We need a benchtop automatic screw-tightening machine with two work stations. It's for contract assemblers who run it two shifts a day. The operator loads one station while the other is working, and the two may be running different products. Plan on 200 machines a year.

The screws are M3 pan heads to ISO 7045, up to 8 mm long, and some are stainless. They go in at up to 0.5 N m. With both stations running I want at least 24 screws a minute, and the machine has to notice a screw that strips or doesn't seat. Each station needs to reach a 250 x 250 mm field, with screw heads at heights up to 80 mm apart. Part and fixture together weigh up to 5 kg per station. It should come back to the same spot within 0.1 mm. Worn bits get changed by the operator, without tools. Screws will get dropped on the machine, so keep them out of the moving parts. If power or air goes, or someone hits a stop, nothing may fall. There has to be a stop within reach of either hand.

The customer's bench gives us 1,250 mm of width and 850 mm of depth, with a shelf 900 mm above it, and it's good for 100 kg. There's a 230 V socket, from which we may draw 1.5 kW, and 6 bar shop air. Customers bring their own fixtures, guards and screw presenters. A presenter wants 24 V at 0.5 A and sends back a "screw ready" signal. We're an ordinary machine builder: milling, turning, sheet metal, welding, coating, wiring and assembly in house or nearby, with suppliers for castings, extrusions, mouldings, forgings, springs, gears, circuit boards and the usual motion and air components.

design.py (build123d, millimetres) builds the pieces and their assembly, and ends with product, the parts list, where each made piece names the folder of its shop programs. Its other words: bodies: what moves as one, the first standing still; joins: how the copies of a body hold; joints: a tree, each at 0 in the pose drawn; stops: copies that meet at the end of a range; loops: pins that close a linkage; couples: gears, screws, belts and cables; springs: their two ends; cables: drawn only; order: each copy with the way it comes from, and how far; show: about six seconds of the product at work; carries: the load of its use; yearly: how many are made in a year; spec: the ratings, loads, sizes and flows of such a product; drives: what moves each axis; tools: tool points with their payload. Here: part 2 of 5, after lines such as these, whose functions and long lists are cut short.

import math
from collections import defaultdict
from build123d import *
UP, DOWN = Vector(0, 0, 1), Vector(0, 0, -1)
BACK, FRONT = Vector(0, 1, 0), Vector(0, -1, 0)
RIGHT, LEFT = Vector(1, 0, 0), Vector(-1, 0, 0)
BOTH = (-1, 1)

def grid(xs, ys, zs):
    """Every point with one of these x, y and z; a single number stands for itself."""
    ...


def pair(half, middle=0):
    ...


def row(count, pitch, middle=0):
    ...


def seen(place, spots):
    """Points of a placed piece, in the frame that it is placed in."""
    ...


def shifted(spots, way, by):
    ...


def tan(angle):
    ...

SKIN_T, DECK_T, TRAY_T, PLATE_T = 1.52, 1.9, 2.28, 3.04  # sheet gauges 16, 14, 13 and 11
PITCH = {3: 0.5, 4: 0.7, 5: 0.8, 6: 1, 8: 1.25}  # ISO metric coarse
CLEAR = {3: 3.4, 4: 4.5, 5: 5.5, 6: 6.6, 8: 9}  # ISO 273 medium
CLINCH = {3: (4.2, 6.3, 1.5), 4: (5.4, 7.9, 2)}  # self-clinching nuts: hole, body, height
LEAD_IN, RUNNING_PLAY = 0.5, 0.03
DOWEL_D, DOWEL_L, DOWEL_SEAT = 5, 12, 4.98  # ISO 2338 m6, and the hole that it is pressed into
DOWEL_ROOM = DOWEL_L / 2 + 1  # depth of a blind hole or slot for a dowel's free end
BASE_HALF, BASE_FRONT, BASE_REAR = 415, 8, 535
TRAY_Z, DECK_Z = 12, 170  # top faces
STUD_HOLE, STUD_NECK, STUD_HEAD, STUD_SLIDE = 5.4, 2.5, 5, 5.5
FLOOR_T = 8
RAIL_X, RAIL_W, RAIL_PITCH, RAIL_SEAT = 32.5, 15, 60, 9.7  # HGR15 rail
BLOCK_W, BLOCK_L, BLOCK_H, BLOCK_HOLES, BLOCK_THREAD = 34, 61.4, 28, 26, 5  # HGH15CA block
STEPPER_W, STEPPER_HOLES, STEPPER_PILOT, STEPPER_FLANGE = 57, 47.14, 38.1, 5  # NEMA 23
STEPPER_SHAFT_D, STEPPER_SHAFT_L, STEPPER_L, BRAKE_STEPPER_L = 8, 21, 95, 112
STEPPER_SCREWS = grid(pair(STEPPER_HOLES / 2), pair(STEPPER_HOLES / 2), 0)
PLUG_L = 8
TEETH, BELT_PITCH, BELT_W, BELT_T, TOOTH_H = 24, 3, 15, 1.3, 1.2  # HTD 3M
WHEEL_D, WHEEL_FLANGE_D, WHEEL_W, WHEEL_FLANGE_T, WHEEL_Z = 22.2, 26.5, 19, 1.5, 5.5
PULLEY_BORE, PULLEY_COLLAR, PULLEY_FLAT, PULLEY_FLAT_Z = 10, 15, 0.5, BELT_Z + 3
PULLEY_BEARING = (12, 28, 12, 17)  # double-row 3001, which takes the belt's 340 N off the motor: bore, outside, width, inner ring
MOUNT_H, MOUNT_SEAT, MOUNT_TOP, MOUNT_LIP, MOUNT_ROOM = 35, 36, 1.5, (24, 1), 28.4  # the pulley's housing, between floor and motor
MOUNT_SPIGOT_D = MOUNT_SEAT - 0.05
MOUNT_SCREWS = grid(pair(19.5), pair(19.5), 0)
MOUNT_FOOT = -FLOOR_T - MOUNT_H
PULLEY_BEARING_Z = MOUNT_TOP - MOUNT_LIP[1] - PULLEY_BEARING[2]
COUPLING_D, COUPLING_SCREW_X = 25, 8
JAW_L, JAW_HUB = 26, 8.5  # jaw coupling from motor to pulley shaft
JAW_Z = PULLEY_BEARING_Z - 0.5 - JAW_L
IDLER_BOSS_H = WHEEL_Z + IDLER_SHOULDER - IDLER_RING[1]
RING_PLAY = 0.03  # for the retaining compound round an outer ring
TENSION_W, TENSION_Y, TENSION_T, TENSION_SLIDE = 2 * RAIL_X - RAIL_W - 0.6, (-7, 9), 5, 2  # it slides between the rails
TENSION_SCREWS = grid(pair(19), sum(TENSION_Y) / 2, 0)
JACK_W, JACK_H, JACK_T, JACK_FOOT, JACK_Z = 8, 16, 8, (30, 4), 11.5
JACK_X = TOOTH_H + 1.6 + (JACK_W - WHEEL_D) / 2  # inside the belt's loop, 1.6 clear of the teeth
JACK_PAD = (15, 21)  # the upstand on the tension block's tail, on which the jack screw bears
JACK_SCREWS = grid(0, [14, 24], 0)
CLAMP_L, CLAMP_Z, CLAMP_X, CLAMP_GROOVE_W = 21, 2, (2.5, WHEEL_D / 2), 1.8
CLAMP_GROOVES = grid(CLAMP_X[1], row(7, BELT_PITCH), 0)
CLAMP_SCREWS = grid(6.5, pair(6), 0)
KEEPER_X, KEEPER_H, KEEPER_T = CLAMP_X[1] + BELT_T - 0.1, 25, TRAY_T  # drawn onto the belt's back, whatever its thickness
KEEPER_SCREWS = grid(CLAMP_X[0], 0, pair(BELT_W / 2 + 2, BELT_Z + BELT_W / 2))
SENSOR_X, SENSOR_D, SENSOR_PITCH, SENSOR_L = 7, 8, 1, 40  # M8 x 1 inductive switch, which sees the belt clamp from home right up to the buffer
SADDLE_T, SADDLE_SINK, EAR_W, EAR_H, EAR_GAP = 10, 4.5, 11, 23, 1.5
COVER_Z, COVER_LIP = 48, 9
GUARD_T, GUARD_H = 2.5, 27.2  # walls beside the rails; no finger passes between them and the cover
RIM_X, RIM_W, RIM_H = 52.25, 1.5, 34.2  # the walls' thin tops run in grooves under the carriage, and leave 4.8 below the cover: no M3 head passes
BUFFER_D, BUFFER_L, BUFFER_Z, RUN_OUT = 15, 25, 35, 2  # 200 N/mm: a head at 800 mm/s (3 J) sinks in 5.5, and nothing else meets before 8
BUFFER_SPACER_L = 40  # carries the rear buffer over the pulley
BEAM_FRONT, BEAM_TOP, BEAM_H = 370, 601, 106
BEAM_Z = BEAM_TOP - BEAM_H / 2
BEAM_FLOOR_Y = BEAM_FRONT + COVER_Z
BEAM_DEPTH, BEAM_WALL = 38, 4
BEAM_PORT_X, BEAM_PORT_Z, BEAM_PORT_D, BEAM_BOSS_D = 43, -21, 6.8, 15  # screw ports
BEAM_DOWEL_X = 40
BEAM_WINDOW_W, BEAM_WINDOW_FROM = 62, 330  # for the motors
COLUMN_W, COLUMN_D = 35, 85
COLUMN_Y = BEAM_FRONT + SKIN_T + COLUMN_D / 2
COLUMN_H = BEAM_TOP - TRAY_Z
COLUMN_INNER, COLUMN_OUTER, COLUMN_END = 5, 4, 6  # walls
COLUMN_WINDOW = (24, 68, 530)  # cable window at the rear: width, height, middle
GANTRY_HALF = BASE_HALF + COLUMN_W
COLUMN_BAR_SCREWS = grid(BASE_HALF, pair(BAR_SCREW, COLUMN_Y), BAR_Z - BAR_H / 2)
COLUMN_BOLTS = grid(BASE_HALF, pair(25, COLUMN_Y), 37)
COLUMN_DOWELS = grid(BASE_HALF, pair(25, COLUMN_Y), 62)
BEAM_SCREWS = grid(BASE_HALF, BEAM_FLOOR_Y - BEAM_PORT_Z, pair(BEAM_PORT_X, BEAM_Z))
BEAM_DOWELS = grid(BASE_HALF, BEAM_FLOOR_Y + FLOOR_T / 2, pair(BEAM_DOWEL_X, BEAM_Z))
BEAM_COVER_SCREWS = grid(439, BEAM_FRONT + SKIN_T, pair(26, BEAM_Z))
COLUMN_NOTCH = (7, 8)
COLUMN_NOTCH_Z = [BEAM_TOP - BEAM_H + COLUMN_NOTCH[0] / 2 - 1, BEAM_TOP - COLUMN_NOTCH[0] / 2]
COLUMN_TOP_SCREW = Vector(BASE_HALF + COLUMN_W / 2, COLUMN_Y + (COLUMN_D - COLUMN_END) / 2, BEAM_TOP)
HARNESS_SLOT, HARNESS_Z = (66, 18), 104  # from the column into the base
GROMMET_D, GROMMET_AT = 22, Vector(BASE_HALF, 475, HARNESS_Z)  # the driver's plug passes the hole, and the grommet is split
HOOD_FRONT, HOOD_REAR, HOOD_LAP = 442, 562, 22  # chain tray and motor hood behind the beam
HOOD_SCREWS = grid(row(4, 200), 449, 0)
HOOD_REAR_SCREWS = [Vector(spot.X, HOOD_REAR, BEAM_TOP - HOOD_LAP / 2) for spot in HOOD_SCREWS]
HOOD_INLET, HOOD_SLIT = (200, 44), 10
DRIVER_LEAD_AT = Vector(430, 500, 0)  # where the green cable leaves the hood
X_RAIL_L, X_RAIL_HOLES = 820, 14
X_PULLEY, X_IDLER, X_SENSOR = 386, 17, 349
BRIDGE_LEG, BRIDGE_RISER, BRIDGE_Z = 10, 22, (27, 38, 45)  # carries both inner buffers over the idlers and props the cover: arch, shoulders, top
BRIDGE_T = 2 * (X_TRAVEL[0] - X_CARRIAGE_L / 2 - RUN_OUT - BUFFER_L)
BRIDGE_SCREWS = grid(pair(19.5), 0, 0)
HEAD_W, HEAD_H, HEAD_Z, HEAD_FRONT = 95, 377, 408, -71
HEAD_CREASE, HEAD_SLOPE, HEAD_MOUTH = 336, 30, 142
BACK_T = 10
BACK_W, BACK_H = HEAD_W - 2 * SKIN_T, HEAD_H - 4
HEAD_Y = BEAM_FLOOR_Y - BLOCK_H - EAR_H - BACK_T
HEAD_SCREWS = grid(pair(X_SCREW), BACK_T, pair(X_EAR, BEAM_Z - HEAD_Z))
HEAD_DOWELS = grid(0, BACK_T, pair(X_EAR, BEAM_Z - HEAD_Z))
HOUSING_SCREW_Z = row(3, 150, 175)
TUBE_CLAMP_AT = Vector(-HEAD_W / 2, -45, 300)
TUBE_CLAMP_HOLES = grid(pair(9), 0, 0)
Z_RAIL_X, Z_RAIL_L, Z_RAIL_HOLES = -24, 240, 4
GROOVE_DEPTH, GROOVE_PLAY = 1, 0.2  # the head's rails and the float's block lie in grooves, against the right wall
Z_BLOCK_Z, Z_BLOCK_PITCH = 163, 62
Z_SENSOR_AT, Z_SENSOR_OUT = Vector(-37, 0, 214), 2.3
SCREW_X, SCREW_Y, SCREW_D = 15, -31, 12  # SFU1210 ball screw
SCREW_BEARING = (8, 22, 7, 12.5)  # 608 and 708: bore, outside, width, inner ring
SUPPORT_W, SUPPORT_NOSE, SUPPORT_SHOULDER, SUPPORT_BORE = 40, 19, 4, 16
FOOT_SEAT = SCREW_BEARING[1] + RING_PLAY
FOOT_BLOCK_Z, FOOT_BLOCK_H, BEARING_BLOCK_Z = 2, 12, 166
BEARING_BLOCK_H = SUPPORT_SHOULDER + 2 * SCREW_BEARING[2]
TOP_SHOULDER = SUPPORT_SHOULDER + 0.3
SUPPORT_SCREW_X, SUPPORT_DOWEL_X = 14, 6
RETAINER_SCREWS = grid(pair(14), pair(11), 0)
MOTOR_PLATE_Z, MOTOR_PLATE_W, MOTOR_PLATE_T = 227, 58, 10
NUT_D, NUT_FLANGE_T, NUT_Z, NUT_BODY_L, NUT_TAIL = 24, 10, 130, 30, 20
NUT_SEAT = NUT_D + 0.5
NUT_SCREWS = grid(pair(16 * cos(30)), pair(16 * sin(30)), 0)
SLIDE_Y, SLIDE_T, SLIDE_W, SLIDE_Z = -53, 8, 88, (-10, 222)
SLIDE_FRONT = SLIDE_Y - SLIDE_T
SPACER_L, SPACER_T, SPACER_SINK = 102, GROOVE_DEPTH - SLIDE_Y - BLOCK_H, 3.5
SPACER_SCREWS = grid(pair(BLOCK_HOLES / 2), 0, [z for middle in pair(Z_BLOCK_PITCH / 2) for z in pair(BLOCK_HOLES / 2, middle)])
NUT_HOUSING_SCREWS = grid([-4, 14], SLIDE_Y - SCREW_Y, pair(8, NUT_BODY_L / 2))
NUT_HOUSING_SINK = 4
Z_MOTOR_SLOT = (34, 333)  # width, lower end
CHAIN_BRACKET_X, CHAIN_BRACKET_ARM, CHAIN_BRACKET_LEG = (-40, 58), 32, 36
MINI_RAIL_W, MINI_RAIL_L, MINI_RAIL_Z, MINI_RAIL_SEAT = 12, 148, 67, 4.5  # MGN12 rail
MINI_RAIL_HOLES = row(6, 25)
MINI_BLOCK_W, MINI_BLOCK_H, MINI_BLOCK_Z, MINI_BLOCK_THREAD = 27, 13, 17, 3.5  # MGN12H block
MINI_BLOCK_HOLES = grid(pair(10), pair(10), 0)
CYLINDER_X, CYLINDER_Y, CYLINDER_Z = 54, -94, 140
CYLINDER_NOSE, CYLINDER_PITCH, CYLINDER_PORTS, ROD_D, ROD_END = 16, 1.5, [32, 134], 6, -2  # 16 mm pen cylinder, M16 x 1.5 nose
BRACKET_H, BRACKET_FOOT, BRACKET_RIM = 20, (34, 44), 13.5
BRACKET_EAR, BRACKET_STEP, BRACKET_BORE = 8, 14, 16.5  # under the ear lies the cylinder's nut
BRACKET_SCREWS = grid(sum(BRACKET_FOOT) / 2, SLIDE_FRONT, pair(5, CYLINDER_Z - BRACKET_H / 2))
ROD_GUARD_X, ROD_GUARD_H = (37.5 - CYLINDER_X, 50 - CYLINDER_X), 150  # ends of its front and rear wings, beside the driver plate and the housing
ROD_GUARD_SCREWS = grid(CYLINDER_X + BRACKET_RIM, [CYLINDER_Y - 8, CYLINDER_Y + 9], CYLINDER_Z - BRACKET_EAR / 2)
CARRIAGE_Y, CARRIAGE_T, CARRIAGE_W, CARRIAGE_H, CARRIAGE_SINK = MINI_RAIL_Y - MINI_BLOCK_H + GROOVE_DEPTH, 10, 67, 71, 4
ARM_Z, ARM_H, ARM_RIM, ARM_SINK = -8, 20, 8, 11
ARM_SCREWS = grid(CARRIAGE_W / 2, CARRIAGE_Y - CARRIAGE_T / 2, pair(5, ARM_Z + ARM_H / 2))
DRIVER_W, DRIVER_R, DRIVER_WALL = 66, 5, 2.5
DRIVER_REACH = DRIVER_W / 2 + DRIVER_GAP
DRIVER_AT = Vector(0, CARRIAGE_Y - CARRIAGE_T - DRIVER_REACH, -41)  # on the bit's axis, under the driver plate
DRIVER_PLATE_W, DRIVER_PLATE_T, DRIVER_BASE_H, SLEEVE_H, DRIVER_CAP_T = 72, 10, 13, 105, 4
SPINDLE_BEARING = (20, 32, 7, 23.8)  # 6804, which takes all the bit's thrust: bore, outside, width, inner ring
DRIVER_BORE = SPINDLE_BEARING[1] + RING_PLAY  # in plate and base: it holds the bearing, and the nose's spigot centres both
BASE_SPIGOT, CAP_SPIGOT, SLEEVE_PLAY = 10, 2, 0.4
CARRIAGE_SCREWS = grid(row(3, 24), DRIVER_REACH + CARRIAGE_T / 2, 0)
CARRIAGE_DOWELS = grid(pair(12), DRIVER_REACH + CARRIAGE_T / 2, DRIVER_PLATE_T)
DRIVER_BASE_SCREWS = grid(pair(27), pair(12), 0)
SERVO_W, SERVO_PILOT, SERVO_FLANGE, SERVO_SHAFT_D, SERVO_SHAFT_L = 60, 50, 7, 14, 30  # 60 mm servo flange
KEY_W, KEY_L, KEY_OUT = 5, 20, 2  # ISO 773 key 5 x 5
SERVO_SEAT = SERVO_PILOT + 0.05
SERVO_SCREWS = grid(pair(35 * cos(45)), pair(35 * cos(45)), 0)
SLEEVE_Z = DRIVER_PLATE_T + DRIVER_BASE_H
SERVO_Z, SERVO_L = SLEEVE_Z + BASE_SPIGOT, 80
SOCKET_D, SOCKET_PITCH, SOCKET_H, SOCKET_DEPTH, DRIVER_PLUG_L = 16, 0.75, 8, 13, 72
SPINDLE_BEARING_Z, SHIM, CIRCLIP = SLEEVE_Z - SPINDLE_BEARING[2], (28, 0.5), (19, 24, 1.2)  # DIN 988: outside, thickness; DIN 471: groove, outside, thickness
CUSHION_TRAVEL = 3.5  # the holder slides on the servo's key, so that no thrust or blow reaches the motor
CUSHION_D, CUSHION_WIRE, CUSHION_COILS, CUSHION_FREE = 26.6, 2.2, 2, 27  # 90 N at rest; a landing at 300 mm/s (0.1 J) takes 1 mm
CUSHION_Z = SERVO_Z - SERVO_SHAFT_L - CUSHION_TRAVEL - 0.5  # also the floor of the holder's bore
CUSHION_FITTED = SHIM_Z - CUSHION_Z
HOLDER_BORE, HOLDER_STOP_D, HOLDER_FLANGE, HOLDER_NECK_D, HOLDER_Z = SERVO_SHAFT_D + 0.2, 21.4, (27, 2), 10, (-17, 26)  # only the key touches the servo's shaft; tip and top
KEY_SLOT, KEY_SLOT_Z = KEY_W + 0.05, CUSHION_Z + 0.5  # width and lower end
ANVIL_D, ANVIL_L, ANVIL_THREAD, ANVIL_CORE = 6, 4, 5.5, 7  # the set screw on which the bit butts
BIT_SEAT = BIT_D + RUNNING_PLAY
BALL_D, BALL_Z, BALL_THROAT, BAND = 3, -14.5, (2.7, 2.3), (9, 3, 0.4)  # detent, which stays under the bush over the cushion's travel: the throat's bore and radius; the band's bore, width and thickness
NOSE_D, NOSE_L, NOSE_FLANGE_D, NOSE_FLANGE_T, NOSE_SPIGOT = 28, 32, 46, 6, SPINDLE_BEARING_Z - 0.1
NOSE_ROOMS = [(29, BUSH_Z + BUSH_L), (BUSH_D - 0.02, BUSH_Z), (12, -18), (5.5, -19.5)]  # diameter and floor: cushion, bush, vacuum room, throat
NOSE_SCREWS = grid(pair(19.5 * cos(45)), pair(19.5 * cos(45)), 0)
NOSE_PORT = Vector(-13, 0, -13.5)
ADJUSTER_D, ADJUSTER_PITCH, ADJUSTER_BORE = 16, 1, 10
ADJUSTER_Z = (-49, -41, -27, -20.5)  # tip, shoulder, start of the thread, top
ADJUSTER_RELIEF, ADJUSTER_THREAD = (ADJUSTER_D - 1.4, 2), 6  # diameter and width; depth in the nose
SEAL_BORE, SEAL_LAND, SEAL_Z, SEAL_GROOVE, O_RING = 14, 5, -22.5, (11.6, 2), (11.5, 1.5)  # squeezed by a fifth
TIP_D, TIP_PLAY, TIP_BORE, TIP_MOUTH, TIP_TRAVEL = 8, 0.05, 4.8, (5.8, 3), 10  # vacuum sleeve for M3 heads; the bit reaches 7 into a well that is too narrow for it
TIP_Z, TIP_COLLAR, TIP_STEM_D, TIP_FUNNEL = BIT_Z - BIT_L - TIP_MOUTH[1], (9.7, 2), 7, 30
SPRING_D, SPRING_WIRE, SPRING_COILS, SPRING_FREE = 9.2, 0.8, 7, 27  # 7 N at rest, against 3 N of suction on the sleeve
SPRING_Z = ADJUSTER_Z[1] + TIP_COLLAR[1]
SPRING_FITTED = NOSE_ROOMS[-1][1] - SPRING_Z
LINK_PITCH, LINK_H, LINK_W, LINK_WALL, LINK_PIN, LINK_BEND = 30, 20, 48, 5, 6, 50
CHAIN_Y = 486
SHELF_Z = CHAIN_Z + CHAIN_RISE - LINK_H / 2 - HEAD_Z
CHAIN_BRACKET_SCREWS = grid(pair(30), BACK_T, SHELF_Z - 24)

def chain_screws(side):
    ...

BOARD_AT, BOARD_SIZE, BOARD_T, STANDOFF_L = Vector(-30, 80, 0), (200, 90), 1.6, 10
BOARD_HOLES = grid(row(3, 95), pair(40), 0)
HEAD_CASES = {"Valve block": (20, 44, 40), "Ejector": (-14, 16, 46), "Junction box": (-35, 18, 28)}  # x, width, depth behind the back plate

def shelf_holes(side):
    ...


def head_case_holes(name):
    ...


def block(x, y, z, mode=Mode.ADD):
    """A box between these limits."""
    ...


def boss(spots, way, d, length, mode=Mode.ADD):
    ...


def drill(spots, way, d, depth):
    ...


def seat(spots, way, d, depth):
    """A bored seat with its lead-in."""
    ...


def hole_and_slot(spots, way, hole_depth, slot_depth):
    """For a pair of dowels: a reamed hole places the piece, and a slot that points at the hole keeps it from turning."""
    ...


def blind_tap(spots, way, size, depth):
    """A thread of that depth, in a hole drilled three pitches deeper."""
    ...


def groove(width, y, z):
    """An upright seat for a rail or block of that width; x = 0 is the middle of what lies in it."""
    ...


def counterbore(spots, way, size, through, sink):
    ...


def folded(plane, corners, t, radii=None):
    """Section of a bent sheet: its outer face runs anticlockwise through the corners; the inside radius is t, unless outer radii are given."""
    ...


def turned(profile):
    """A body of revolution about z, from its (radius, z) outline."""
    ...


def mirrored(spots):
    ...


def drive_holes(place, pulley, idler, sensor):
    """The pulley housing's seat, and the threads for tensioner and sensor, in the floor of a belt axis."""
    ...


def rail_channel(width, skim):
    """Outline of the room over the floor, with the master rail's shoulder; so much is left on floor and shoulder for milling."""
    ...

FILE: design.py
def make_belt_clamp():
    """Seven of the belt's teeth lie in its grooves, between the keeper's two screws"""
    with BuildPart() as clamp:
        block(CLAMP_X, pair(CLAMP_L / 2), (CLAMP_Z, BLOCK_H))
        with Locations(*CLAMP_GROOVES):
            block((-TOOTH_H, 0), pair(CLAMP_GROOVE_W / 2), (CLAMP_Z, BLOCK_H), Mode.SUBTRACT)
        drill(KEEPER_SCREWS, RIGHT, CLEAR[3], CLAMP_X[1] - CLAMP_X[0])
        blind_tap(shifted(CLAMP_SCREWS, UP, BLOCK_H), DOWN, 4, 8)
    return clamp.part


def make_belt_keeper():
    """Presses the belt into the clamp"""
    with BuildPart() as keeper:
        with BuildSketch():
            RectangleRounded(KEEPER_H, CLAMP_L, 1)
        extrude(amount=KEEPER_T)
        drill(grid(pair((KEEPER_SCREWS[1] - KEEPER_SCREWS[0]).length / 2), 0, 0), UP, 3, KEEPER_T)
    return keeper.part


def make_tension_block():
    """Carries the idler; jacked away from the pulley until each run of the belt has 170 N, the axis' peak force, then locked by two screws"""
    (front, rear), (left, right) = TENSION_Y, pair(JACK_W / 2, JACK_X)
    with BuildPart() as tensioner:
        with BuildSketch() as plan:
            with Locations((0, front)):
                RectangleRounded(TENSION_W, rear - front, 1, align=(Align.CENTER, Align.MIN))
            with Locations((JACK_X, 0)):
                Rectangle(JACK_W, JACK_PAD[1], align=(Align.CENTER, Align.MIN))
            fillet([plan.vertices().sort_by_distance((x, rear, 0))[0] for x in (left, right)], 3.5)
            with Locations(*TENSION_SCREWS):
                SlotCenterToCenter(2 * TENSION_SLIDE, CLEAR[4], rotation=90, mode=Mode.SUBTRACT)
        extrude(amount=TENSION_T)
        block((left, right), JACK_PAD, (0, JACK_H))
        boss(grid(0, 0, 0), UP, 10, IDLER_BOSS_H)
        drill(grid(0, 0, 0), UP, 6, IDLER_BOSS_H)
    return tensioner.part


def make_jack_block():
    """Holds the screw that tensions the belt"""
    with BuildPart() as jack:
        block(pair(JACK_W / 2), (0, JACK_FOOT[0]), (0, JACK_FOOT[1]))
        block(pair(JACK_W / 2), (0, JACK_T), (0, JACK_H))
        drill(JACK_SCREWS, UP, CLEAR[4], JACK_FOOT[1])
        drill(grid(0, 0, JACK_Z), BACK, 4, JACK_T)
    return jack.part


def make_pulley_housing():
    """Bearing seat and motor seat on one axis, with two key holes for the coupling between them"""
    with BuildPart() as housing:
        with BuildSketch(Plane.XY.offset(MOUNT_FOOT)):
            RectangleRounded(STEPPER_W, STEPPER_W, 4)
        extrude(amount=MOUNT_H)
        boss(grid(0, 0, -FLOOR_T), UP, MOUNT_SPIGOT_D, FLOOR_T + MOUNT_TOP)
        chamfer(housing.edges().group_by(Axis.Z)[-1], LEAD_IN)
        seat(grid(0, 0, MOUNT_FOOT), UP, STEPPER_PILOT + 0.1, 2.5)
        drill(grid(0, 0, MOUNT_FOOT), UP, MOUNT_ROOM, PULLEY_BEARING_Z - MOUNT_FOOT)
        drill(grid(0, 0, PULLEY_BEARING_Z), UP, PULLEY_BEARING[1] + RING_PLAY, PULLEY_BEARING[2])
        drill(grid(0, 0, MOUNT_TOP), DOWN, *MOUNT_LIP)
        blind_tap(shifted(STEPPER_SCREWS, UP, MOUNT_FOOT), UP, 4, 9)
        blind_tap(shifted(MOUNT_SCREWS, DOWN, FLOOR_T), DOWN, 4, 10)
        drill(grid(COUPLING_SCREW_X, -STEPPER_W / 2, [JAW_Z + JAW_HUB / 2, JAW_Z + JAW_L - JAW_HUB / 2]), BACK, CLEAR[4], STEPPER_W / 2)
    return housing.part


def make_pulley_shaft():
    """Tail for the coupling, bearing seat, collar, and the pulley's seat with two flats"""
    tail, journal, collar, wheel = STEPPER_SHAFT_D / 2, (PULLEY_BEARING[0] - 0.02) / 2, PULLEY_COLLAR / 2, PULLEY_BORE / 2
    foot, shoulder, top = MOUNT_FOOT + STEPPER_SHAFT_L + 1, PULLEY_BEARING_Z + PULLEY_BEARING[2], WHEEL_Z + WHEEL_W
    with BuildPart() as shaft:
        turned([(0, foot), (tail - LEAD_IN, foot), (tail, foot + LEAD_IN), (tail, PULLEY_BEARING_Z), (journal - LEAD_IN, PULLEY_BEARING_Z), (journal, PULLEY_BEARING_Z + LEAD_IN),
                (journal, shoulder), (collar, shoulder), (collar, WHEEL_Z), (wheel, WHEEL_Z), (wheel, top - LEAD_IN), (wheel - LEAD_IN, top), (0, top)])
        with PolarLocations(0, 2, -90, 180):
            block((wheel - PULLEY_FLAT, wheel), pair(wheel), (PULLEY_FLAT_Z, top), Mode.SUBTRACT)
    return shaft.part


# ======================================== Made pieces: gantry ========================================

COLUMN_AT = Pos(BASE_HALF, COLUMN_Y, TRAY_Z)
X_FRAMES = {side: Plane((0, BEAM_FLOOR_Y, BEAM_Z), x_dir=DOWN * side, z_dir=FRONT).location for side in BOTH}  # y runs outward


def column_section():
    with BuildSketch() as section:
        RectangleRounded(COLUMN_W, COLUMN_D, 1, align=(Align.MIN, Align.CENTER))
        with Locations((COLUMN_INNER, 0)):
            RectangleRounded(COLUMN_W - COLUMN_INNER - COLUMN_OUTER, COLUMN_D - 2 * COLUMN_END, 1, align=(Align.MIN, Align.CENTER), mode=Mode.SUBTRACT)
    return section.sketch


def make_right_column():
    """Hollow extrusion; its screws bear on the inner wall and go in through holes in the outer one."""
    def local(spots):
        return seen(COLUMN_AT.inverse(), spots)

    screws = local(COLUMN_BAR_SCREWS + COLUMN_BOLTS + BEAM_SCREWS)
    window_w, window_h, window_z = COLUMN_WINDOW
    with BuildPart() as column:
        extrude(column_section(), COLUMN_H)
        with BuildSketch(Plane.YZ):
            with Locations((0, HARNESS_Z - TRAY_Z)):
                SlotOverall(*HARNESS_SLOT)
        extrude(amount=COLUMN_INNER, mode=Mode.SUBTRACT)
        with BuildSketch(Plane.XZ.offset(-COLUMN_D / 2)):
            with Locations(((COLUMN_W + COLUMN_INNER - COLUMN_OUTER) / 2, window_z - TRAY_Z)):
                RectangleRounded(window_w, window_h, 4)
        extrude(amount=COLUMN_END, mode=Mode.SUBTRACT)
        for z in COLUMN_NOTCH_Z:
            block((0, COLUMN_W), (-COLUMN_D / 2, COLUMN_NOTCH[1] - COLUMN_D / 2), pair(COLUMN_NOTCH[0] / 2, z - TRAY_Z), Mode.SUBTRACT)
        drill(screws, RIGHT, CLEAR[8], COLUMN_INNER)
        drill(shifted(screws, RIGHT, COLUMN_W), LEFT, 15, COLUMN_OUTER)
        for dowels in (COLUMN_DOWELS, BEAM_DOWELS):
            hole_and_slot(local(dowels), RIGHT, COLUMN_INNER, COLUMN_INNER)
        drill(local(seen(X_FRAMES[1], grid(0, BASE_HALF, BUFFER_Z))), RIGHT, 4, COLUMN_INNER)
        drill(local(BEAM_COVER_SCREWS), BACK, 4, COLUMN_END)
        blind_tap(local([COLUMN_TOP_SCREW]), DOWN, 3, 7)
    return column.part


def make_left_column():
    return mirror(make_right_column(), Plane.YZ)


def beam_section(skim=0):
    """Rail floor with two lips in front, and a box with two screw ports behind."""
    with BuildSketch(Plane.XZ.offset(BASE_HALF)) as section:
        with Locations((0, -BEAM_DEPTH)):
            Rectangle(BEAM_H, BEAM_DEPTH + GUARD_H, align=(Align.CENTER, Align.MIN))
        Polygon(*rail_channel(BEAM_H - 2 * GUARD_T, skim), align=None, mode=Mode.SUBTRACT)
        with Locations(*[(x, 0) for x in pair(RIM_X)]):
            Rectangle(RIM_W, RIM_H, align=(Align.CENTER, Align.MIN))
        with Locations((0, -FLOOR_T)):
            Rectangle(BEAM_H - 2 * BEAM_WALL, BEAM_DEPTH - FLOOR_T - BEAM_WALL, align=(Align.CENTER, Align.MAX), mode=Mode.SUBTRACT)
        with Locations(*[(x, BEAM_PORT_Z) for x in pair(BEAM_PORT_X)]):
            Circle(BEAM_BOSS_D / 2)
            Circle(BEAM_PORT_D / 2, mode=Mode.SUBTRACT)
    return section.sketch


def make_beam():
    """Both X drives stand on it, the one turned half round from the other"""
    here = X_FRAMES[1].inverse()
    with BuildPart() as beam:
        extrude(beam_section(), 2 * BASE_HALF, dir=BACK)
        drill(grid(pair(RAIL_X), row(X_RAIL_HOLES, RAIL_PITCH), 0), DOWN, 4, FLOOR_T)
        drill(BRIDGE_SCREWS, DOWN, 5, FLOOR_T)
        for side in BOTH:
            drive_holes(Rot(0, 0, 90 - 90 * side), X_PULLEY, X_IDLER, X_SENSOR)
            with BuildSketch(Plane.XY.offset(-BEAM_DEPTH)):
                with Locations((0, side * BASE_HALF)):
                    RectangleRounded(BEAM_WINDOW_W, 2 * (BASE_HALF - BEAM_WINDOW_FROM), 8)
            extrude(amount=BEAM_WALL, mode=Mode.SUBTRACT)
            drill(grid(pair(BEAM_PORT_X), side * BASE_HALF, BEAM_PORT_Z), FRONT * side, 8, 18)
            seat(grid(pair(BEAM_DOWEL_X), side * BASE_HALF, -FLOOR_T / 2), FRONT * side, DOWEL_SEAT, DOWEL_L / 2)
            drill(seen(here * Pos(0, 0, BEAM_Z + side * BEAM_H / 2), HOOD_SCREWS), RIGHT * side, 4, BEAM_WALL)
    return beam.part


def make_stop_bridge():
    arch, shoulders, top = BRIDGE_Z
    span = 2 * BRIDGE_SCREWS[1].X
    with BuildPart() as bridge:
        with BuildSketch(Plane.XZ) as section:
            Rectangle(span + BRIDGE_LEG, shoulders, align=(Align.CENTER, Align.MIN))
            Rectangle(BRIDGE_RISER, top, align=(Align.CENTER, Align.MIN))
            fillet([section.vertices().sort_by_distance((x, shoulders, 0))[0] for x in pair(BRIDGE_RISER / 2)], 3.5)
            RectangleRounded(span - BRIDGE_LEG, 2 * arch, 3.5, mode=Mode.SUBTRACT)
        extrude(amount=BRIDGE_T / 2, both=True)
        drill(BRIDGE_SCREWS, UP, CLEAR[5], shoulders)
        drill(grid(0, -BRIDGE_T / 2, BUFFER_Z), BACK, 4, BRIDGE_T)
    return bridge.part


def make_beam_cover():
    """With its four screws out it slides off sideways, behind the heads"""
    half, bend, lips = BEAM_H / 2, 2 * SKIN_T, BASE_HALF - 3
    with BuildPart() as cover:
        with BuildSketch(Plane.XZ):
            Rectangle(2 * GANTRY_HALF, BEAM_H)
            with Locations(*[(0, z) for z in pair(half)]):
                Rectangle(2 * (lips + SKIN_T), 2 * (bend + SKIN_T), mode=Mode.SUBTRACT)
        extrude(amount=-SKIN_T)
        extrude(folded(Plane.YZ, [(COVER_LIP, half), (0, half), (0, -half), (COVER_LIP, -half)], SKIN_T), lips, both=True)
        drill(seen(Pos(0, -BEAM_FRONT, -BEAM_Z), BEAM_COVER_SCREWS + mirrored(BEAM_COVER_SCREWS)), FRONT, CLEAR[4], SKIN_T)
    return cover.part


def make_chain_tray():
    """Stays on the beam with both chains and all their cables, and covers the columns' tops"""
    half, end = BEAM_H / 2 + SKIN_T, GANTRY_HALF - 2 * SKIN_T
    front, here = HOOD_FRONT - HOOD_REAR, Pos(0, -HOOD_REAR, 0)
    with BuildPart() as sheet:
        extrude(folded(Plane.YZ, [(-SKIN_T, half - HOOD_LAP), (-SKIN_T, half), (front, half)], SKIN_T), end, both=True)
        for side in BOTH:
            block((side * BASE_HALF, side * end), (BEAM_FRONT - HOOD_REAR, front), (half - SKIN_T, half))
            drill(seen(here * Pos(0, 0, half), chain_screws(side)), DOWN, CLINCH[3][0], SKIN_T)
        drill(seen(here * Pos(0, 0, half), HOOD_SCREWS), DOWN, CLEAR[4], SKIN_T)
        drill(seen(here * Pos(0, 0, -BEAM_Z), [COLUMN_TOP_SCREW] + mirrored([COLUMN_TOP_SCREW])), UP, CLEAR[3], SKIN_T)
        drill(seen(here * Pos(0, -SKIN_T, -BEAM_Z), HOOD_REAR_SCREWS), FRONT, CLINCH[4][0], SKIN_T)
        with BuildSketch(Plane.XY.offset(half)):
            with Locations((0, CHAIN_Y - HOOD_REAR)):
                SlotOverall(*HOOD_INLET)
        extrude(amount=-SKIN_T, mode=Mode.SUBTRACT)
    return sheet.part


def make_beam_hood():
    """Covers the X motors and the harnesses; it comes off rearward, and the green cables leave it by their slits"""
    half, bend = BEAM_H / 2 + SKIN_T, 2 * SKIN_T
    front, column = HOOD_FRONT - HOOD_REAR, COLUMN_Y + COLUMN_D / 2 + 0.5 - HOOD_REAR
    here = Pos(0, -HOOD_REAR, -half)
    with BuildPart() as hood:
        extrude(folded(Plane.YZ, [(front, -half), (0, -half), (0, half - bend)], SKIN_T), GANTRY_HALF - bend, both=True)
        extrude(folded(Plane.XY, [(GANTRY_HALF, column), (GANTRY_HALF, 0), (-GANTRY_HALF, 0), (-GANTRY_HALF, column)], SKIN_T), half - bend, both=True)
        for side, lead in zip(BOTH, seen(here, mirrored([DRIVER_LEAD_AT]) + [DRIVER_LEAD_AT])):
            block((side * (BASE_HALF - 0.5), side * GANTRY_HALF), (front, column), (-half, 0), Mode.SUBTRACT)
            block(pair(HOOD_SLIT / 2, lead.X), (column, lead.Y), (-half, 0), Mode.SUBTRACT)
            drill([lead], UP, GROMMET_D, SKIN_T)
        drill(seen(here, HOOD_SCREWS), UP, CLEAR[4], SKIN_T)
        drill(seen(Pos(0, -HOOD_REAR, -BEAM_Z), HOOD_REAR_SCREWS), FRONT, CLEAR[4], SKIN_T)
    return hood.part


# ======================================== Made pieces: heads ========================================

def on_screw_axis(z):
    return Pos(SCREW_X, SCREW_Y, z)


def support_holes(x, height):
    """Where a block on the ball screw's axis meets the back plate."""
    return grid(pair(x), -SCREW_Y, height / 2)


def all_support_holes(x):
    blocks = ((FOOT_BLOCK_Z, FOOT_BLOCK_H), (BEARING_BLOCK_Z, BEARING_BLOCK_H), (MOTOR_PLATE_Z, MOTOR_PLATE_T))
    return [spot for z, height in blocks for spot in seen(on_screw_axis(z), support_holes(x, height))]


def make_back_plate():
    slot_w, slot_z = Z_MOTOR_SLOT
    with BuildPart() as plate:
        with BuildSketch(Plane.XZ):
            Rectangle(BACK_W, BACK_H, align=(Align.CENTER, Align.MIN))
            with Locations((SCREW_X, slot_z)):
                RectangleRounded(slot_w, BACK_H, 8, align=(Align.CENTER, Align.MIN), mode=Mode.SUBTRACT)
        extrude(amount=-BACK_T)
        with Locations((Z_RAIL_X, 0, 0)):
            groove(RAIL_W, (0, GROOVE_DEPTH), (0, BACK_H))
        drill(grid(Z_RAIL_X, 0, row(Z_RAIL_HOLES, RAIL_PITCH, Z_RAIL_L / 2)), BACK, 4, BACK_T)
        seat(all_support_holes(SUPPORT_DOWEL_X), BACK, DOWEL_SEAT, BACK_T)
        counterbore(shifted(all_support_holes(SUPPORT_SCREW_X), BACK, BACK_T), FRONT, 4, BACK_T, SADDLE_SINK)
        drill(HEAD_SCREWS, FRONT, 5, BACK_T)
        seat(HEAD_DOWELS, FRONT, DOWEL_SEAT, BACK_T)
        drill([Z_SENSOR_AT], BACK, SENSOR_D, BACK_T)
        drill(CHAIN_BRACKET_SCREWS, FRONT, 4, BACK_T)
        drill([spot for name in HEAD_CASES for spot in head_case_holes(name)], FRONT, 3, BACK_T)
        for side in BOTH:
            blind_tap(grid(side * BACK_W / 2, BACK_T / 2, HOUSING_SCREW_Z), LEFT * side, 3, 6)
    return plate.part

def support_body(width, nose, height):
    """A block round the ball screw's axis, on two dowels and screwed to the back plate from behind."""
    with BuildSketch() as plan:
        with Locations((0, -nose)):
            Rectangle(width, nose - SCREW_Y, align=(Align.CENTER, Align.MIN))
        fillet(plan.vertices().group_by(Axis.Y)[0], 3)
    extrude(plan.sketch, height)
    blind_tap(support_holes(SUPPORT_SCREW_X, height), FRONT, 4, 8)
    hole_and_slot(support_holes(SUPPORT_DOWEL_X, height), FRONT, DOWEL_ROOM, DOWEL_ROOM)


def make_motor_plate():
    with BuildPart() as plate:
        support_body(MOTOR_PLATE_W, MOTOR_PLATE_W / 2, MOTOR_PLATE_T)
        seat(grid(0, 0, MOTOR_PLATE_T), DOWN, STEPPER_PILOT + 0.1, MOTOR_PLATE_T)
        drill(STEPPER_SCREWS, UP, 4, MOTOR_PLATE_T)
    return plate.part


def make_bearing_block():
    with BuildPart() as housing:
        support_body(SUPPORT_W, SUPPORT_NOSE, BEARING_BLOCK_H)
        seat(grid(0, 0, BEARING_BLOCK_H), DOWN, SCREW_BEARING[1], BEARING_BLOCK_H - TOP_SHOULDER)
        drill(grid(0, 0, 0), UP, SUPPORT_BORE, TOP_SHOULDER)
        blind_tap(shifted(RETAINER_SCREWS, UP, BEARING_BLOCK_H), DOWN, 3, 6.5)
    return housing.part


def make_bearing_retainer():
    with BuildPart() as retainer:
        with BuildSketch():
            RectangleRounded(SUPPORT_W, 2 * SUPPORT_NOSE - 4, 3)
            Circle(SUPPORT_BORE / 2 + 1, mode=Mode.SUBTRACT)
        extrude(amount=PLATE_T)
        drill(RETAINER_SCREWS, UP, CLEAR[3], PLATE_T)
    return retainer.part


def make_foot_block():
    with BuildPart() as housing:
        support_body(SUPPORT_W, SUPPORT_NOSE, FOOT_BLOCK_H)
        seat(grid(0, 0, 0), UP, FOOT_SEAT, SCREW_BEARING[2] + 0.3)  # the bearing finds its own depth
        drill(NUT_SCREWS, UP, CLEAR[4], FOOT_BLOCK_H)  # key holes
        drill(grid(0, 0, 0), UP, SUPPORT_BORE, FOOT_BLOCK_H)
    return housing.part


def make_nut_housing():
    with BuildPart() as housing:
        block(pair(SUPPORT_W / 2), (SLIDE_Y - SCREW_Y, NUT_TAIL), (0, NUT_BODY_L))
        seat(grid(0, 0, 0), UP, NUT_SEAT, NUT_BODY_L)
        blind_tap(NUT_SCREWS, UP, 4, 8)
        blind_tap(NUT_HOUSING_SCREWS, BACK, 4, 7.2)
    return housing.part


def make_z_spacer():
    with BuildPart() as spacer:
        block(pair(BLOCK_W / 2), (0, SPACER_T), pair(SPACER_L / 2))
        drill(SPACER_SCREWS, BACK, CLEAR[4], SPACER_T)
    return spacer.part


def make_z_slide():
    here = Pos(0, -SLIDE_FRONT, 0)
    with BuildPart() as slide:
        with BuildSketch(Plane.XZ):
            with Locations((0, SLIDE_Z[0])):
                RectangleRounded(SLIDE_W, SLIDE_Z[1] - SLIDE_Z[0], 2, align=(Align.CENTER, Align.MIN))
        extrude(amount=-SLIDE_T)
        groove(MINI_RAIL_W, (0, GROOVE_DEPTH), SLIDE_Z)
        counterbore(seen(Pos(Z_RAIL_X, 0, Z_BLOCK_Z), SPACER_SCREWS), BACK, 4, SLIDE_T, SPACER_SINK)
        counterbore(seen(here * on_screw_axis(NUT_Z), shifted(NUT_HOUSING_SCREWS, FRONT, SLIDE_T)), BACK, 4, SLIDE_T, NUT_HOUSING_SINK)
        drill(grid(0, 0, [MINI_RAIL_Z + z for z in MINI_RAIL_HOLES]), BACK, 3, SLIDE_T)
        drill(seen(here, BRACKET_SCREWS), BACK, CLEAR[4], SLIDE_T)
    return slide.part


def make_z_housing():
    """Front, slope, top and both sides in one sheet; below the mouth only the sides run on."""
    half, bend = HEAD_W / 2, 2 * SKIN_T
    ridge = HEAD_FRONT + (HEAD_H - HEAD_CREASE) * tan(HEAD_SLOPE)
    knee, edge = HEAD_CREASE - bend * tan(HEAD_SLOPE / 2) - SKIN_T, HEAD_FRONT + bend + 0.5
    with BuildPart() as housing:
        extrude(folded(Plane.XY.offset(HEAD_MOUTH), [(-half, BACK_T), (-half, HEAD_FRONT), (half, HEAD_FRONT), (half, BACK_T)], SKIN_T), knee - HEAD_MOUTH, dir=UP)
        extrude(folded(Plane.YZ, [(BACK_T, HEAD_H), (ridge, HEAD_H), (HEAD_FRONT, HEAD_CREASE), (HEAD_FRONT, HEAD_MOUTH)], SKIN_T), half - bend, both=True)
        for x in (-half, half - SKIN_T):
            with BuildSketch(Plane.YZ.offset(x)):
                Polygon((BACK_T, 0), (BACK_T, HEAD_H), (ridge, HEAD_H), (edge, HEAD_CREASE + (edge - HEAD_FRONT) / tan(HEAD_SLOPE)), (edge, 0), align=None)
            extrude(amount=SKIN_T)
        drill(grid(-half, BACK_T / 2, HOUSING_SCREW_Z), RIGHT, CLEAR[3], HEAD_W)
        drill(seen(Pos(TUBE_CLAMP_AT) * Rot(0, -90, 0), TUBE_CLAMP_HOLES), RIGHT, CLINCH[3][0], SKIN_T)
    return housing.part


def make_right_chain_bracket():
    """The arm behind the head on which the chain ends; the cables drop beside it"""
    here = Pos(0, -BACK_T, -SHELF_Z)
    inner, outer = CHAIN_BRACKET_X
    front, rear = pair(LINK_W / 2 + 4, CHAIN_Y - HEAD_Y - BACK_T)
    with BuildPart() as bracket:
        extrude(folded(Plane.YZ.offset(inner), [(rear, 0), (0, 0), (0, -CHAIN_BRACKET_LEG)], PLATE_T), outer - inner, dir=RIGHT)
        with BuildSketch():
            Polygon((inner, 20), (outer - CHAIN_BRACKET_ARM, front), (outer - CHAIN_BRACKET_ARM, rear), (inner, rear), align=None)
        extrude(amount=-PLATE_T, mode=Mode.SUBTRACT)
        fillet(bracket.edges().filter_by(Axis.Z).group_by(Axis.Y)[-1], 5)
        drill(seen(here, CHAIN_BRACKET_SCREWS), BACK, CLEAR[4], PLATE_T)
        drill(seen(here, shelf_holes(1)), DOWN, CLINCH[3][0], PLATE_T)
    return bracket.part


def make_left_chain_bracket():
    return mirror(make_right_chain_bracket(), Plane.YZ)


CYLINDER_AT = Pos(CYLINDER_X, CYLINDER_Y, CYLINDER_Z)
ARM_AT = Pos(CYLINDER_X, CYLINDER_Y, ARM_Z)


def make_cylinder_bracket():
    inner, outer = (x - CYLINDER_X for x in BRACKET_FOOT)
    foot, heel = SLIDE_FRONT - CYLINDER_Y, CARRIAGE_Y - 6 - CYLINDER_Y
    with BuildPart() as bracket:
        with BuildSketch() as plan:
            Polygon((inner, foot), (inner, -BRACKET_RIM), (BRACKET_RIM, -BRACKET_RIM), (BRACKET_RIM, heel), (outer, heel), (outer, foot), align=None)
            fillet(plan.vertices().sort_by_distance((outer, heel, 0))[0], 7)
            fillet(plan.vertices().group_by(Axis.Y)[0], 3)
        extrude(amount=-BRACKET_H)
        block((inner, BRACKET_RIM), (-BRACKET_RIM, BRACKET_STEP), (-BRACKET_H, -BRACKET_EAR), Mode.SUBTRACT)
        drill(grid(0, 0, 0), DOWN, BRACKET_BORE, BRACKET_EAR)
        blind_tap(seen(CYLINDER_AT.inverse(), BRACKET_SCREWS), FRONT, 4, 10)
        blind_tap(seen(CYLINDER_AT.inverse(), ROD_GUARD_SCREWS), LEFT, 3, 5)
    return bracket.part


def make_rod_guard():
    """Stands round the rod arm over its whole stroke, so that no finger gets between arm and bracket from outside"""
    side, front, rear = BRACKET_RIM + SKIN_T, -BRACKET_RIM - 0.5 - SKIN_T, CARRIAGE_Y + 2 - CYLINDER_Y + 1.2 + SKIN_T
    with BuildPart() as guard:
        extrude(folded(Plane.XY, [(ROD_GUARD_X[0], front), (side, front), (side, rear), (ROD_GUARD_X[1], rear)], SKIN_T), ROD_GUARD_H, dir=DOWN)
        drill(seen(CYLINDER_AT.inverse(), ROD_GUARD_SCREWS), RIGHT, CLEAR[3], SKIN_T)
    return guard.part


def make_rod_arm():
    inner = CARRIAGE_W / 2 - CYLINDER_X
    with BuildPart() as arm:
        block((inner, ARM_RIM), (-ARM_RIM, CARRIAGE_Y + 2 - CYLINDER_Y), (0, ARM_H))
        drill(grid(0, 0, 0), UP, ROD_D, ARM_H)
        counterbore(shifted(seen(ARM_AT.inverse(), ARM_SCREWS), RIGHT, ARM_RIM - inner), LEFT, 4, ARM_RIM - inner, ARM_SINK)
    return arm.part


CARRIAGE_AT = Pos(0, CARRIAGE_Y - CARRIAGE_T, DRIVER_AT.Z + DRIVER_PLATE_T)


def carriage_block_screws():
    return [Vector(spot.X, CARRIAGE_Y - CARRIAGE_T, MINI_BLOCK_Z + spot.Y) for spot in MINI_BLOCK_HOLES]


def make_driver_carriage():
    here = CARRIAGE_AT.inverse()
    with BuildPart() as carriage:
        block(pair(CARRIAGE_W / 2), (0, CARRIAGE_T), (0, CARRIAGE_H))
        groove(MINI_BLOCK_W, (CARRIAGE_T - GROOVE_DEPTH, CARRIAGE_T), (0, CARRIAGE_H))
        counterbore(seen(here, carriage_block_screws()), BACK, 3, CARRIAGE_T, CARRIAGE_SINK)
        blind_tap(seen(here * Pos(DRIVER_AT), shifted(CARRIAGE_SCREWS, UP, DRIVER_PLATE_T)), UP, 4, 12)
        seat(seen(here * Pos(DRIVER_AT), CARRIAGE_DOWELS), UP, DOWEL_SEAT, DOWEL_L / 2)
        blind_tap(seen(here, ARM_SCREWS), LEFT, 4, 9)
    return carriage.part


def make_driver_plate():
    with BuildPart() as plate:
        with BuildSketch() as plan:
            with Locations((0, -DRIVER_PLATE_W / 2)):
                Rectangle(DRIVER_PLATE_W, DRIVER_PLATE_W / 2 + DRIVER_REACH + CARRIAGE_T + 1, align=(Align.CENTER, Align.MIN))
            fillet(plan.vertices().group_by(Axis.Y)[0], DRIVER_R)
        extrude(amount=DRIVER_PLATE_T)
        seat(grid(0, 0, 0), UP, DRIVER_BORE, DRIVER_PLATE_T)
        drill(CARRIAGE_SCREWS + DRIVER_BASE_SCREWS, UP, CLEAR[4], DRIVER_PLATE_T)
        hole_and_slot(CARRIAGE_DOWELS, DOWN, DRIVER_PLATE_T, DRIVER_PLATE_T)
        drill(NOSE_SCREWS, UP, 3, DRIVER_PLATE_T)
    return plate.part


def sleeve_spigot(height):
    width = DRIVER_W - 2 * DRIVER_WALL - SLEEVE_PLAY
    with BuildSketch() as plan:
        RectangleRounded(width, width, DRIVER_R - DRIVER_WALL)
    extrude(plan.sketch, height)


def make_driver_base():
    """The spindle's housing: its bearing from below, the servo from above."""
    top = DRIVER_BASE_H + BASE_SPIGOT
    with BuildPart() as base:
        with BuildSketch():
            RectangleRounded(DRIVER_W, DRIVER_W, DRIVER_R)
        extrude(amount=DRIVER_BASE_H)
        sleeve_spigot(top)
        seat(grid(0, 0, top), DOWN, SERVO_SEAT, 3.5)
        seat(grid(0, 0, 0), UP, DRIVER_BORE, DRIVER_BASE_H)
        drill(grid(0, 0, 0), UP, NOSE_ROOMS[0][0], top)
        blind_tap(shifted(SERVO_SCREWS, UP, top), DOWN, 5, 11)
        blind_tap(DRIVER_BASE_SCREWS, UP, 4, 11.5)
    return base.part


def make_driver_sleeve():
    with BuildPart() as sleeve:
        with BuildSketch():
            RectangleRounded(DRIVER_W, DRIVER_W, DRIVER_R)
            offset(amount=-DRIVER_WALL, mode=Mode.SUBTRACT)
        extrude(amount=SLEEVE_H)
    return sleeve.part


def make_driver_cap():
    with BuildPart() as cap:
        with BuildSketch():
            RectangleRounded(DRIVER_W, DRIVER_W, DRIVER_R)
        extrude(amount=DRIVER_CAP_T)
        sleeve_spigot(-CAP_SPIGOT)
        drill(grid(0, 0, DRIVER_CAP_T), DOWN, SOCKET_D + 0.5, DRIVER_CAP_T + CAP_SPIGOT)
        drill(shifted(SERVO_SCREWS, UP, DRIVER_CAP_T), DOWN, CLEAR[5], DRIVER_CAP_T + CAP_SPIGOT)
    return cap.part


def make_bit_holder():
    """The spindle, slotted for the servo's key. A sprung ball keeps the bit in its hexagon: with the sleeve pushed back, it is drawn out and a new one pushed in"""
    tip, top = HOLDER_Z
    neck, journal = ((d - RUNNING_PLAY) / 2 for d in (HOLDER_NECK_D, SPINDLE_BEARING[0]))
    flange, stop, bore, band, clip = (d / 2 for d in (HOLDER_FLANGE[0], HOLDER_STOP_D, HOLDER_BORE, BAND[0], CIRCLIP[0]))
    under, shoulder, (low, high), over = CUSHION_Z - HOLDER_FLANGE[1], CUSHION_Z + CUSHION_FITTED - CUSHION_TRAVEL, pair(BAND[1] / 2 + 0.1, BALL_Z), SLEEVE_Z + CIRCLIP[2] + 0.1
    with BuildPart() as holder:
        turned([(0, tip), (neck - LEAD_IN, tip), (neck, tip + LEAD_IN), (neck, low), (band, low), (band, high), (neck, high), (neck, under), (flange, under), (flange, CUSHION_Z),
                (stop, CUSHION_Z), (stop, shoulder), (journal, shoulder), (journal, SLEEVE_Z), (clip, SLEEVE_Z), (clip, over), (journal, over), (journal, top - LEAD_IN), (journal - LEAD_IN, top),
                (bore + LEAD_IN, top), (bore, top - LEAD_IN), (bore, CUSHION_Z), (0, CUSHION_Z)])
        drill(grid(0, 0, CUSHION_Z), DOWN, ANVIL_D, ANVIL_THREAD)
        drill(grid(0, 0, CUSHION_Z), DOWN, ANVIL_D - PITCH[ANVIL_D], ANVIL_CORE)
        with BuildSketch(Plane.XY.offset(tip)):
            RegularPolygon(BIT_SEAT / 2, 6, major_radius=False, rotation=30)
        extrude(amount=CUSHION_Z - tip, mode=Mode.SUBTRACT)
        with BuildSketch(Plane.YZ):
            with Locations((0, top)):
                SlotOverall(2 * (top - KEY_SLOT_Z), KEY_SLOT, rotation=90)
        extrude(amount=flange, mode=Mode.SUBTRACT)
        drill(grid(0, 0, BALL_Z), RIGHT, BALL_THROAT[0], neck)
        drill(grid(BALL_THROAT[1], 0, BALL_Z), RIGHT, BALL_D + 0.1, neck)
    return holder.part


def make_nose_body():
    """Its spigot stands in the bearing's own bore; the vacuum room is shut by the bush above and the adjuster's O-ring below."""
    spigot, flange, body, land = SPINDLE_BEARING[1] / 2 - 0.01, NOSE_FLANGE_D / 2, NOSE_D / 2, SEAL_BORE / 2
    core, top = (ADJUSTER_D - ADJUSTER_PITCH) / 2, NOSE_SPIGOT
    rooms = []
    for d, floor in NOSE_ROOMS:
        rooms, top = rooms + [(d / 2, top), (d / 2, floor)], floor
    with BuildPart() as nose:
        turned([(core, -NOSE_L), (body, -NOSE_L), (body, -NOSE_FLANGE_T), (flange, -NOSE_FLANGE_T), (flange, 0), (spigot, 0), (spigot, NOSE_SPIGOT - LEAD_IN), (spigot - LEAD_IN, NOSE_SPIGOT),
                *rooms, (land, top), (land, top - SEAL_LAND), (core, top - SEAL_LAND - 2 * LEAD_IN)])
        drill(grid(0, 0, -NOSE_L), UP, ADJUSTER_D, ADJUSTER_THREAD)
        drill(NOSE_SCREWS, DOWN, CLEAR[3], NOSE_FLANGE_T)
        drill([NOSE_PORT], LEFT, 9, 3)
        drill([NOSE_PORT], RIGHT, 5, -NOSE_PORT.X)
    return nose.part


def make_nose_adjuster():
    """Sets how far the vacuum sleeve stands beyond the bit; a locknut holds it."""
    tip, shoulder, start, top = ADJUSTER_Z
    thread, relief, run_out = ADJUSTER_D / 2, ADJUSTER_RELIEF[0] / 2, shoulder + ADJUSTER_RELIEF[1]
    pilot, root, (low, high) = (SEAL_BORE - 0.08) / 2, SEAL_GROOVE[0] / 2, pair(SEAL_GROOVE[1] / 2, SEAL_Z)
    with BuildPart() as adjuster:
        turned([(TIP_D / 2, tip), (thread, tip), (thread, shoulder), (relief, shoulder), (relief, run_out), (thread, run_out), (thread, start + relief - thread), (relief, start),
                (pilot, start), (pilot, low), (root, low), (root, high), (pilot, high), (pilot, top - 0.3), (pilot - 0.3, top),
                (ADJUSTER_BORE / 2, top), (ADJUSTER_BORE / 2, shoulder), (TIP_D / 2, shoulder)])
    return adjuster.part


def make_vacuum_sleeve():
    """Gathers a screw's head from 0.6 aside, holds it under the bit, and gives way as the screw goes in."""
    outside, collar, stem = (TIP_D - TIP_PLAY) / 2, TIP_COLLAR[0] / 2, TIP_STEM_D / 2
    mouth, deep, top = TIP_MOUTH[0] / 2, TIP_Z + TIP_MOUTH[1], NOSE_ROOMS[-1][1] - TIP_TRAVEL
    with BuildPart() as sleeve:
        turned([(mouth + LEAD_IN, TIP_Z), (outside - 0.2, TIP_Z), (outside, TIP_Z + 0.2), (outside, ADJUSTER_Z[1]), (collar, ADJUSTER_Z[1]), (collar, SPRING_Z),
                (stem, SPRING_Z), (stem, top), (TIP_BORE / 2, top), (TIP_BORE / 2, deep), (mouth, deep), (mouth, TIP_Z + LEAD_IN / tan(TIP_FUNNEL))])
    return sleeve.part


def coil(outside, wire_d, length):
    with BuildPart() as spring:
        with BuildSketch():
            Circle(outside / 2)
            Circle(outside / 2 - wire_d, mode=Mode.SUBTRACT)
        extrude(amount=length)
    return spring.part


def make_sleeve_spring():
    return coil(SPRING_D, SPRING_WIRE, SPRING_FITTED)


def make_cushion_spring():
    return coil(CUSHION_D, CUSHION_WIRE, CUSHION_FITTED)


def make_io_board():
    """Isolates the 24 V inputs, drives the valves and feeds the fans"""
    with BuildPart() as board:
        with BuildSketch():
            Rectangle(*BOARD_SIZE)
        extrude(amount=BOARD_T)
        drill(BOARD_HOLES, UP, 3.2, BOARD_T)
    return board.part


# ======================================== Bought parts ========================================

ORIGIN = [Vector(0, 0, 0)]
HEADS = {"ISO4762": {3: (5.5, 3), 4: (7, 4), 5: (8.5, 5), 6: (10, 6), 8: (13, 8)}, "ISO7380": {3: (5.7, 1.65), 4: (7.6, 2.2), 5: (9.5, 2.75), 6: (10.5, 3.3), 8: (14, 4.4)}}


def hexagon(flats, z, height, mode=Mode.ADD):
    with BuildSketch(Plane.XY.offset(z)) as section:
        RegularPolygon(flats / 2, 6, major_radius=False)
    extrude(section.sketch, height, mode=mode)


def slab(width, depth, radius, z, height, mode=Mode.ADD):
    with BuildSketch(Plane.XY.offset(z)) as section:
        RectangleRounded(width, depth, radius)
    extrude(section.sketch, height, mode=mode)


def make_screw(standard, d, length):
    r = d / 2
    with BuildPart() as screw:
        if standard == "ISO4026":
            top, head = 0, [(r, 0)]
        else:
            across, top = HEADS[standard][d]
            crown = [(across / 2, top)] if standard == "ISO4762" else [(across / 2, 0.15 * top), (0.42 * across, 0.6 * top), (0.25 * across, top)]
            head = [(r, 0), (across / 2, 0), *crown]
        turned([(0, -length), (r - 0.12 * d, -length), (r, 0.12 * d - length), *head, (0, top)])
        hexagon(d * (0.8 if standard == "ISO4762" else 0.5 if standard == "ISO4026" else 0.62), top, -0.4 * d, Mode.SUBTRACT)
    return screw.part


def make_nut(d, flats, height):
    with BuildPart() as nut:
        hexagon(flats, 0, height)
        drill(ORIGIN, UP, d, height)
    return nut.part


def make_ring(bore, outside, width):
    with BuildPart() as ring:
        turned([(bore / 2, 0), (outside / 2, 0), (outside / 2, width), (bore / 2, width)])
    return ring.part


def make_inner_ring(bearing):
    return make_ring(bearing[0], bearing[3], bearing[2])


def make_outer_ring(bearing):
    return make_ring(bearing[3] + 0.6, bearing[1], bearing[2])


def make_pin(d, length):
    with BuildPart() as pin:
        turned([(0, 0), (0.4 * d, 0), (d / 2, 0.1 * d), (d / 2, length - 0.1 * d), (0.4 * d, length), (0, length)])
    return pin.part


def make_clinch_nut(d):
    hole, body, height = CLINCH[d]
    with BuildPart() as nut:
        turned([(d / 2, -0.9), (hole / 2, -0.9), (hole / 2, 0), (body / 2, 0), (body / 2, height), (d / 2, height)])
    return nut.part


def make_e_clip():
    with BuildPart() as clip:
        boss(ORIGIN, UP, 12, 0.7)
        drill(ORIGIN, UP, 6, 0.7)
        block((0, 6), pair(2.6), (0, 0.7), Mode.SUBTRACT)
    return clip.part


def make_open_ring(bore, outside, width, gap):
    """Open toward -x."""
    with BuildPart() as ring:
        add(make_ring(bore, outside, width))
        block((-outside, 0), pair(gap / 2), (0, width), Mode.SUBTRACT)
    return ring.part


def make_keyhole_stud():
    """Flush with the deck's top, which is z = 0."""
    shank, neck, head, under = STUD_HOLE / 2, STUD_NECK / 2, STUD_HEAD / 2, -DECK_T - SKIN_T - 0.2
    with BuildPart() as stud:
        turned([(0, under - 1), (head, under - 1), (head, under), (neck, under), (neck, -DECK_T), (shank, -DECK_T), (shank, 0), (0, 0)])
    return stud.part


def make_buffer_spacer():
    with BuildPart() as spacer:
        hexagon(8, 0, BUFFER_SPACER_L)
        boss(ORIGIN, DOWN, 4, 8)
        drill([UP * BUFFER_SPACER_L], DOWN, 4, 8)
    return spacer.part


def make_buffer(d, height, stud, stud_l):
    """A rubber or polyurethane cylinder on a threaded stud."""
    with BuildPart() as buffer:
        turned([(0, -stud_l), (stud / 2, -stud_l), (stud / 2, 0), (d / 2, 0), (d / 2, height - 1), (d / 2 - 1, height), (0, height)])
    return buffer.part


def make_grommet(wall):
    r = GROMMET_D / 2
    with BuildPart() as grommet:
        turned([(4.5, -wall - 1.5), (r + 0.6, -wall - 1.5), (r + 0.6, -wall), (r, -wall), (r, 0), (r + 2, 0), (r + 2, 1.5), (4.5, 1.5)])
    return grommet.part


def make_slot_grommet(slot, wall):
    length, width = slot
    with BuildPart() as grommet:
        for grow, z, height, mode in ((0.6, -wall - 1.5, 1.5, Mode.ADD), (0, -wall, wall, Mode.ADD), (2, 0, 1.5, Mode.ADD), (-1.2, -wall - 1.5, wall + 3, Mode.SUBTRACT)):
            with BuildSketch(Plane.XY.offset(z)):
                SlotOverall(length + 2 * grow, width + 2 * grow)
            extrude(amount=height, mode=mode)
    return grommet.part


def rail_section(width, height, play=0.0):
    waist, low, high = 0.38 * width + play, 0.4 * height, 0.75 * height
    half = [(width / 2 + play, 0), (width / 2 + play, low - 1), (waist, low + play), (waist, high - 1 - play), (width / 2 + play, high), (width / 2 + play, height + play)]
    with BuildSketch(Plane.XZ) as section:
        Polygon(*half, *[(-x, z) for x, z in half[::-1]], align=None)
    return section.sketch


def make_rail(length, holes):
    with BuildPart() as rail:
        extrude(rail_section(RAIL_W, RAIL_W), length / 2, both=True)
        drill(grid(0, row(holes, RAIL_PITCH), 0), UP, CLEAR[4], RAIL_W)
        drill(grid(0, row(holes, RAIL_PITCH), RAIL_SEAT), UP, 7.5, RAIL_W)
    return rail.part


BLOCK_THREADS = grid(pair(BLOCK_HOLES / 2), pair(BLOCK_HOLES / 2), BLOCK_H)


def make_rail_block():
    with BuildPart() as runner:
        block(pair(BLOCK_W / 2), pair(19.7), (4.3, BLOCK_H))
        block(pair(BLOCK_W / 2 - 0.4), pair(BLOCK_L / 2), (4.3, BLOCK_H - 3.5))
        extrude(rail_section(RAIL_W, RAIL_W, 0.05), BLOCK_L, both=True, mode=Mode.SUBTRACT)
        drill(BLOCK_THREADS, DOWN, 4, BLOCK_THREAD)
    return runner.part


def make_mini_rail():
    with BuildPart() as rail:
        extrude(rail_section(MINI_RAIL_W, 8), MINI_RAIL_L / 2, both=True)
        drill(grid(0, MINI_RAIL_HOLES, 0), UP, CLEAR[3], 8)
        drill(grid(0, MINI_RAIL_HOLES, MINI_RAIL_SEAT), UP, 6, 8)
    return rail.part


def make_mini_block():
    with BuildPart() as runner:
        block(pair(MINI_BLOCK_W / 2), pair(16.2), (3, MINI_BLOCK_H))
        block(pair(MINI_BLOCK_W / 2 - 0.3), pair(22.7), (3, MINI_BLOCK_H - 0.5))
        extrude(rail_section(MINI_RAIL_W, 8, 0.05), 30, both=True, mode=Mode.SUBTRACT)
        drill(shifted(MINI_BLOCK_HOLES, UP, MINI_BLOCK_H), DOWN, 3, MINI_BLOCK_THREAD)
    return runner.part


def motor_case(width, flange, length, screws, hole, pilot, pilot_h, shaft):
    """A square motor with its corners relieved for the flange screws; the shaft points to +z."""
    slab(width, width, 4, 0, -flange)
    with BuildSketch(Plane.XY.offset(-flange)) as section:
        Rectangle(width, width)
        with Locations(*[(spot.X * 1.2, spot.Y * 1.2) for spot in screws]):
            RectangleRounded(20, 20, 4, mode=Mode.SUBTRACT)
    extrude(section.sketch, flange - length)
    boss(ORIGIN, UP, pilot, pilot_h)
    drill(screws, DOWN, hole, flange)
    drill(grid(0, 0, -40), UP, shaft + 0.1, 50)


def make_stepper(length, plugs):
    with BuildPart() as motor:
        motor_case(STEPPER_W, STEPPER_FLANGE, length, STEPPER_SCREWS, 5, STEPPER_PILOT, 1.6, STEPPER_SHAFT_D)
        for spot in plugs:
            block(pair(7, spot.X), (spot.Y, spot.Y + PLUG_L), pair(5, spot.Z))
    return motor.part


def motor_shaft(d, length):
    turned([(0, -39.9), (d / 2, -39.9), (d / 2, length - LEAD_IN), (d / 2 - LEAD_IN, length), (0, length)])


def make_stepper_shaft():
    with BuildPart() as shaft:
        motor_shaft(STEPPER_SHAFT_D, STEPPER_SHAFT_L)
        block((STEPPER_SHAFT_D / 2 - 0.5, STEPPER_SHAFT_D), pair(STEPPER_SHAFT_D), (5, STEPPER_SHAFT_L), Mode.SUBTRACT)
    return shaft.part


def make_servo_shaft():
    """With its key."""
    with BuildPart() as shaft:
        motor_shaft(SERVO_SHAFT_D, SERVO_SHAFT_L)
        with BuildSketch(Plane.YZ):
            with Locations((0, SERVO_SHAFT_L - 2 - KEY_L / 2)):
                SlotOverall(KEY_L, KEY_W, rotation=90)
        extrude(amount=SERVO_SHAFT_D / 2 + KEY_OUT)
    return shaft.part


def make_servo():
    with BuildPart() as motor:
        motor_case(SERVO_W, SERVO_FLANGE, SERVO_L, SERVO_SCREWS, CLEAR[5], SERVO_PILOT, 3, SERVO_SHAFT_D)
    return motor.part
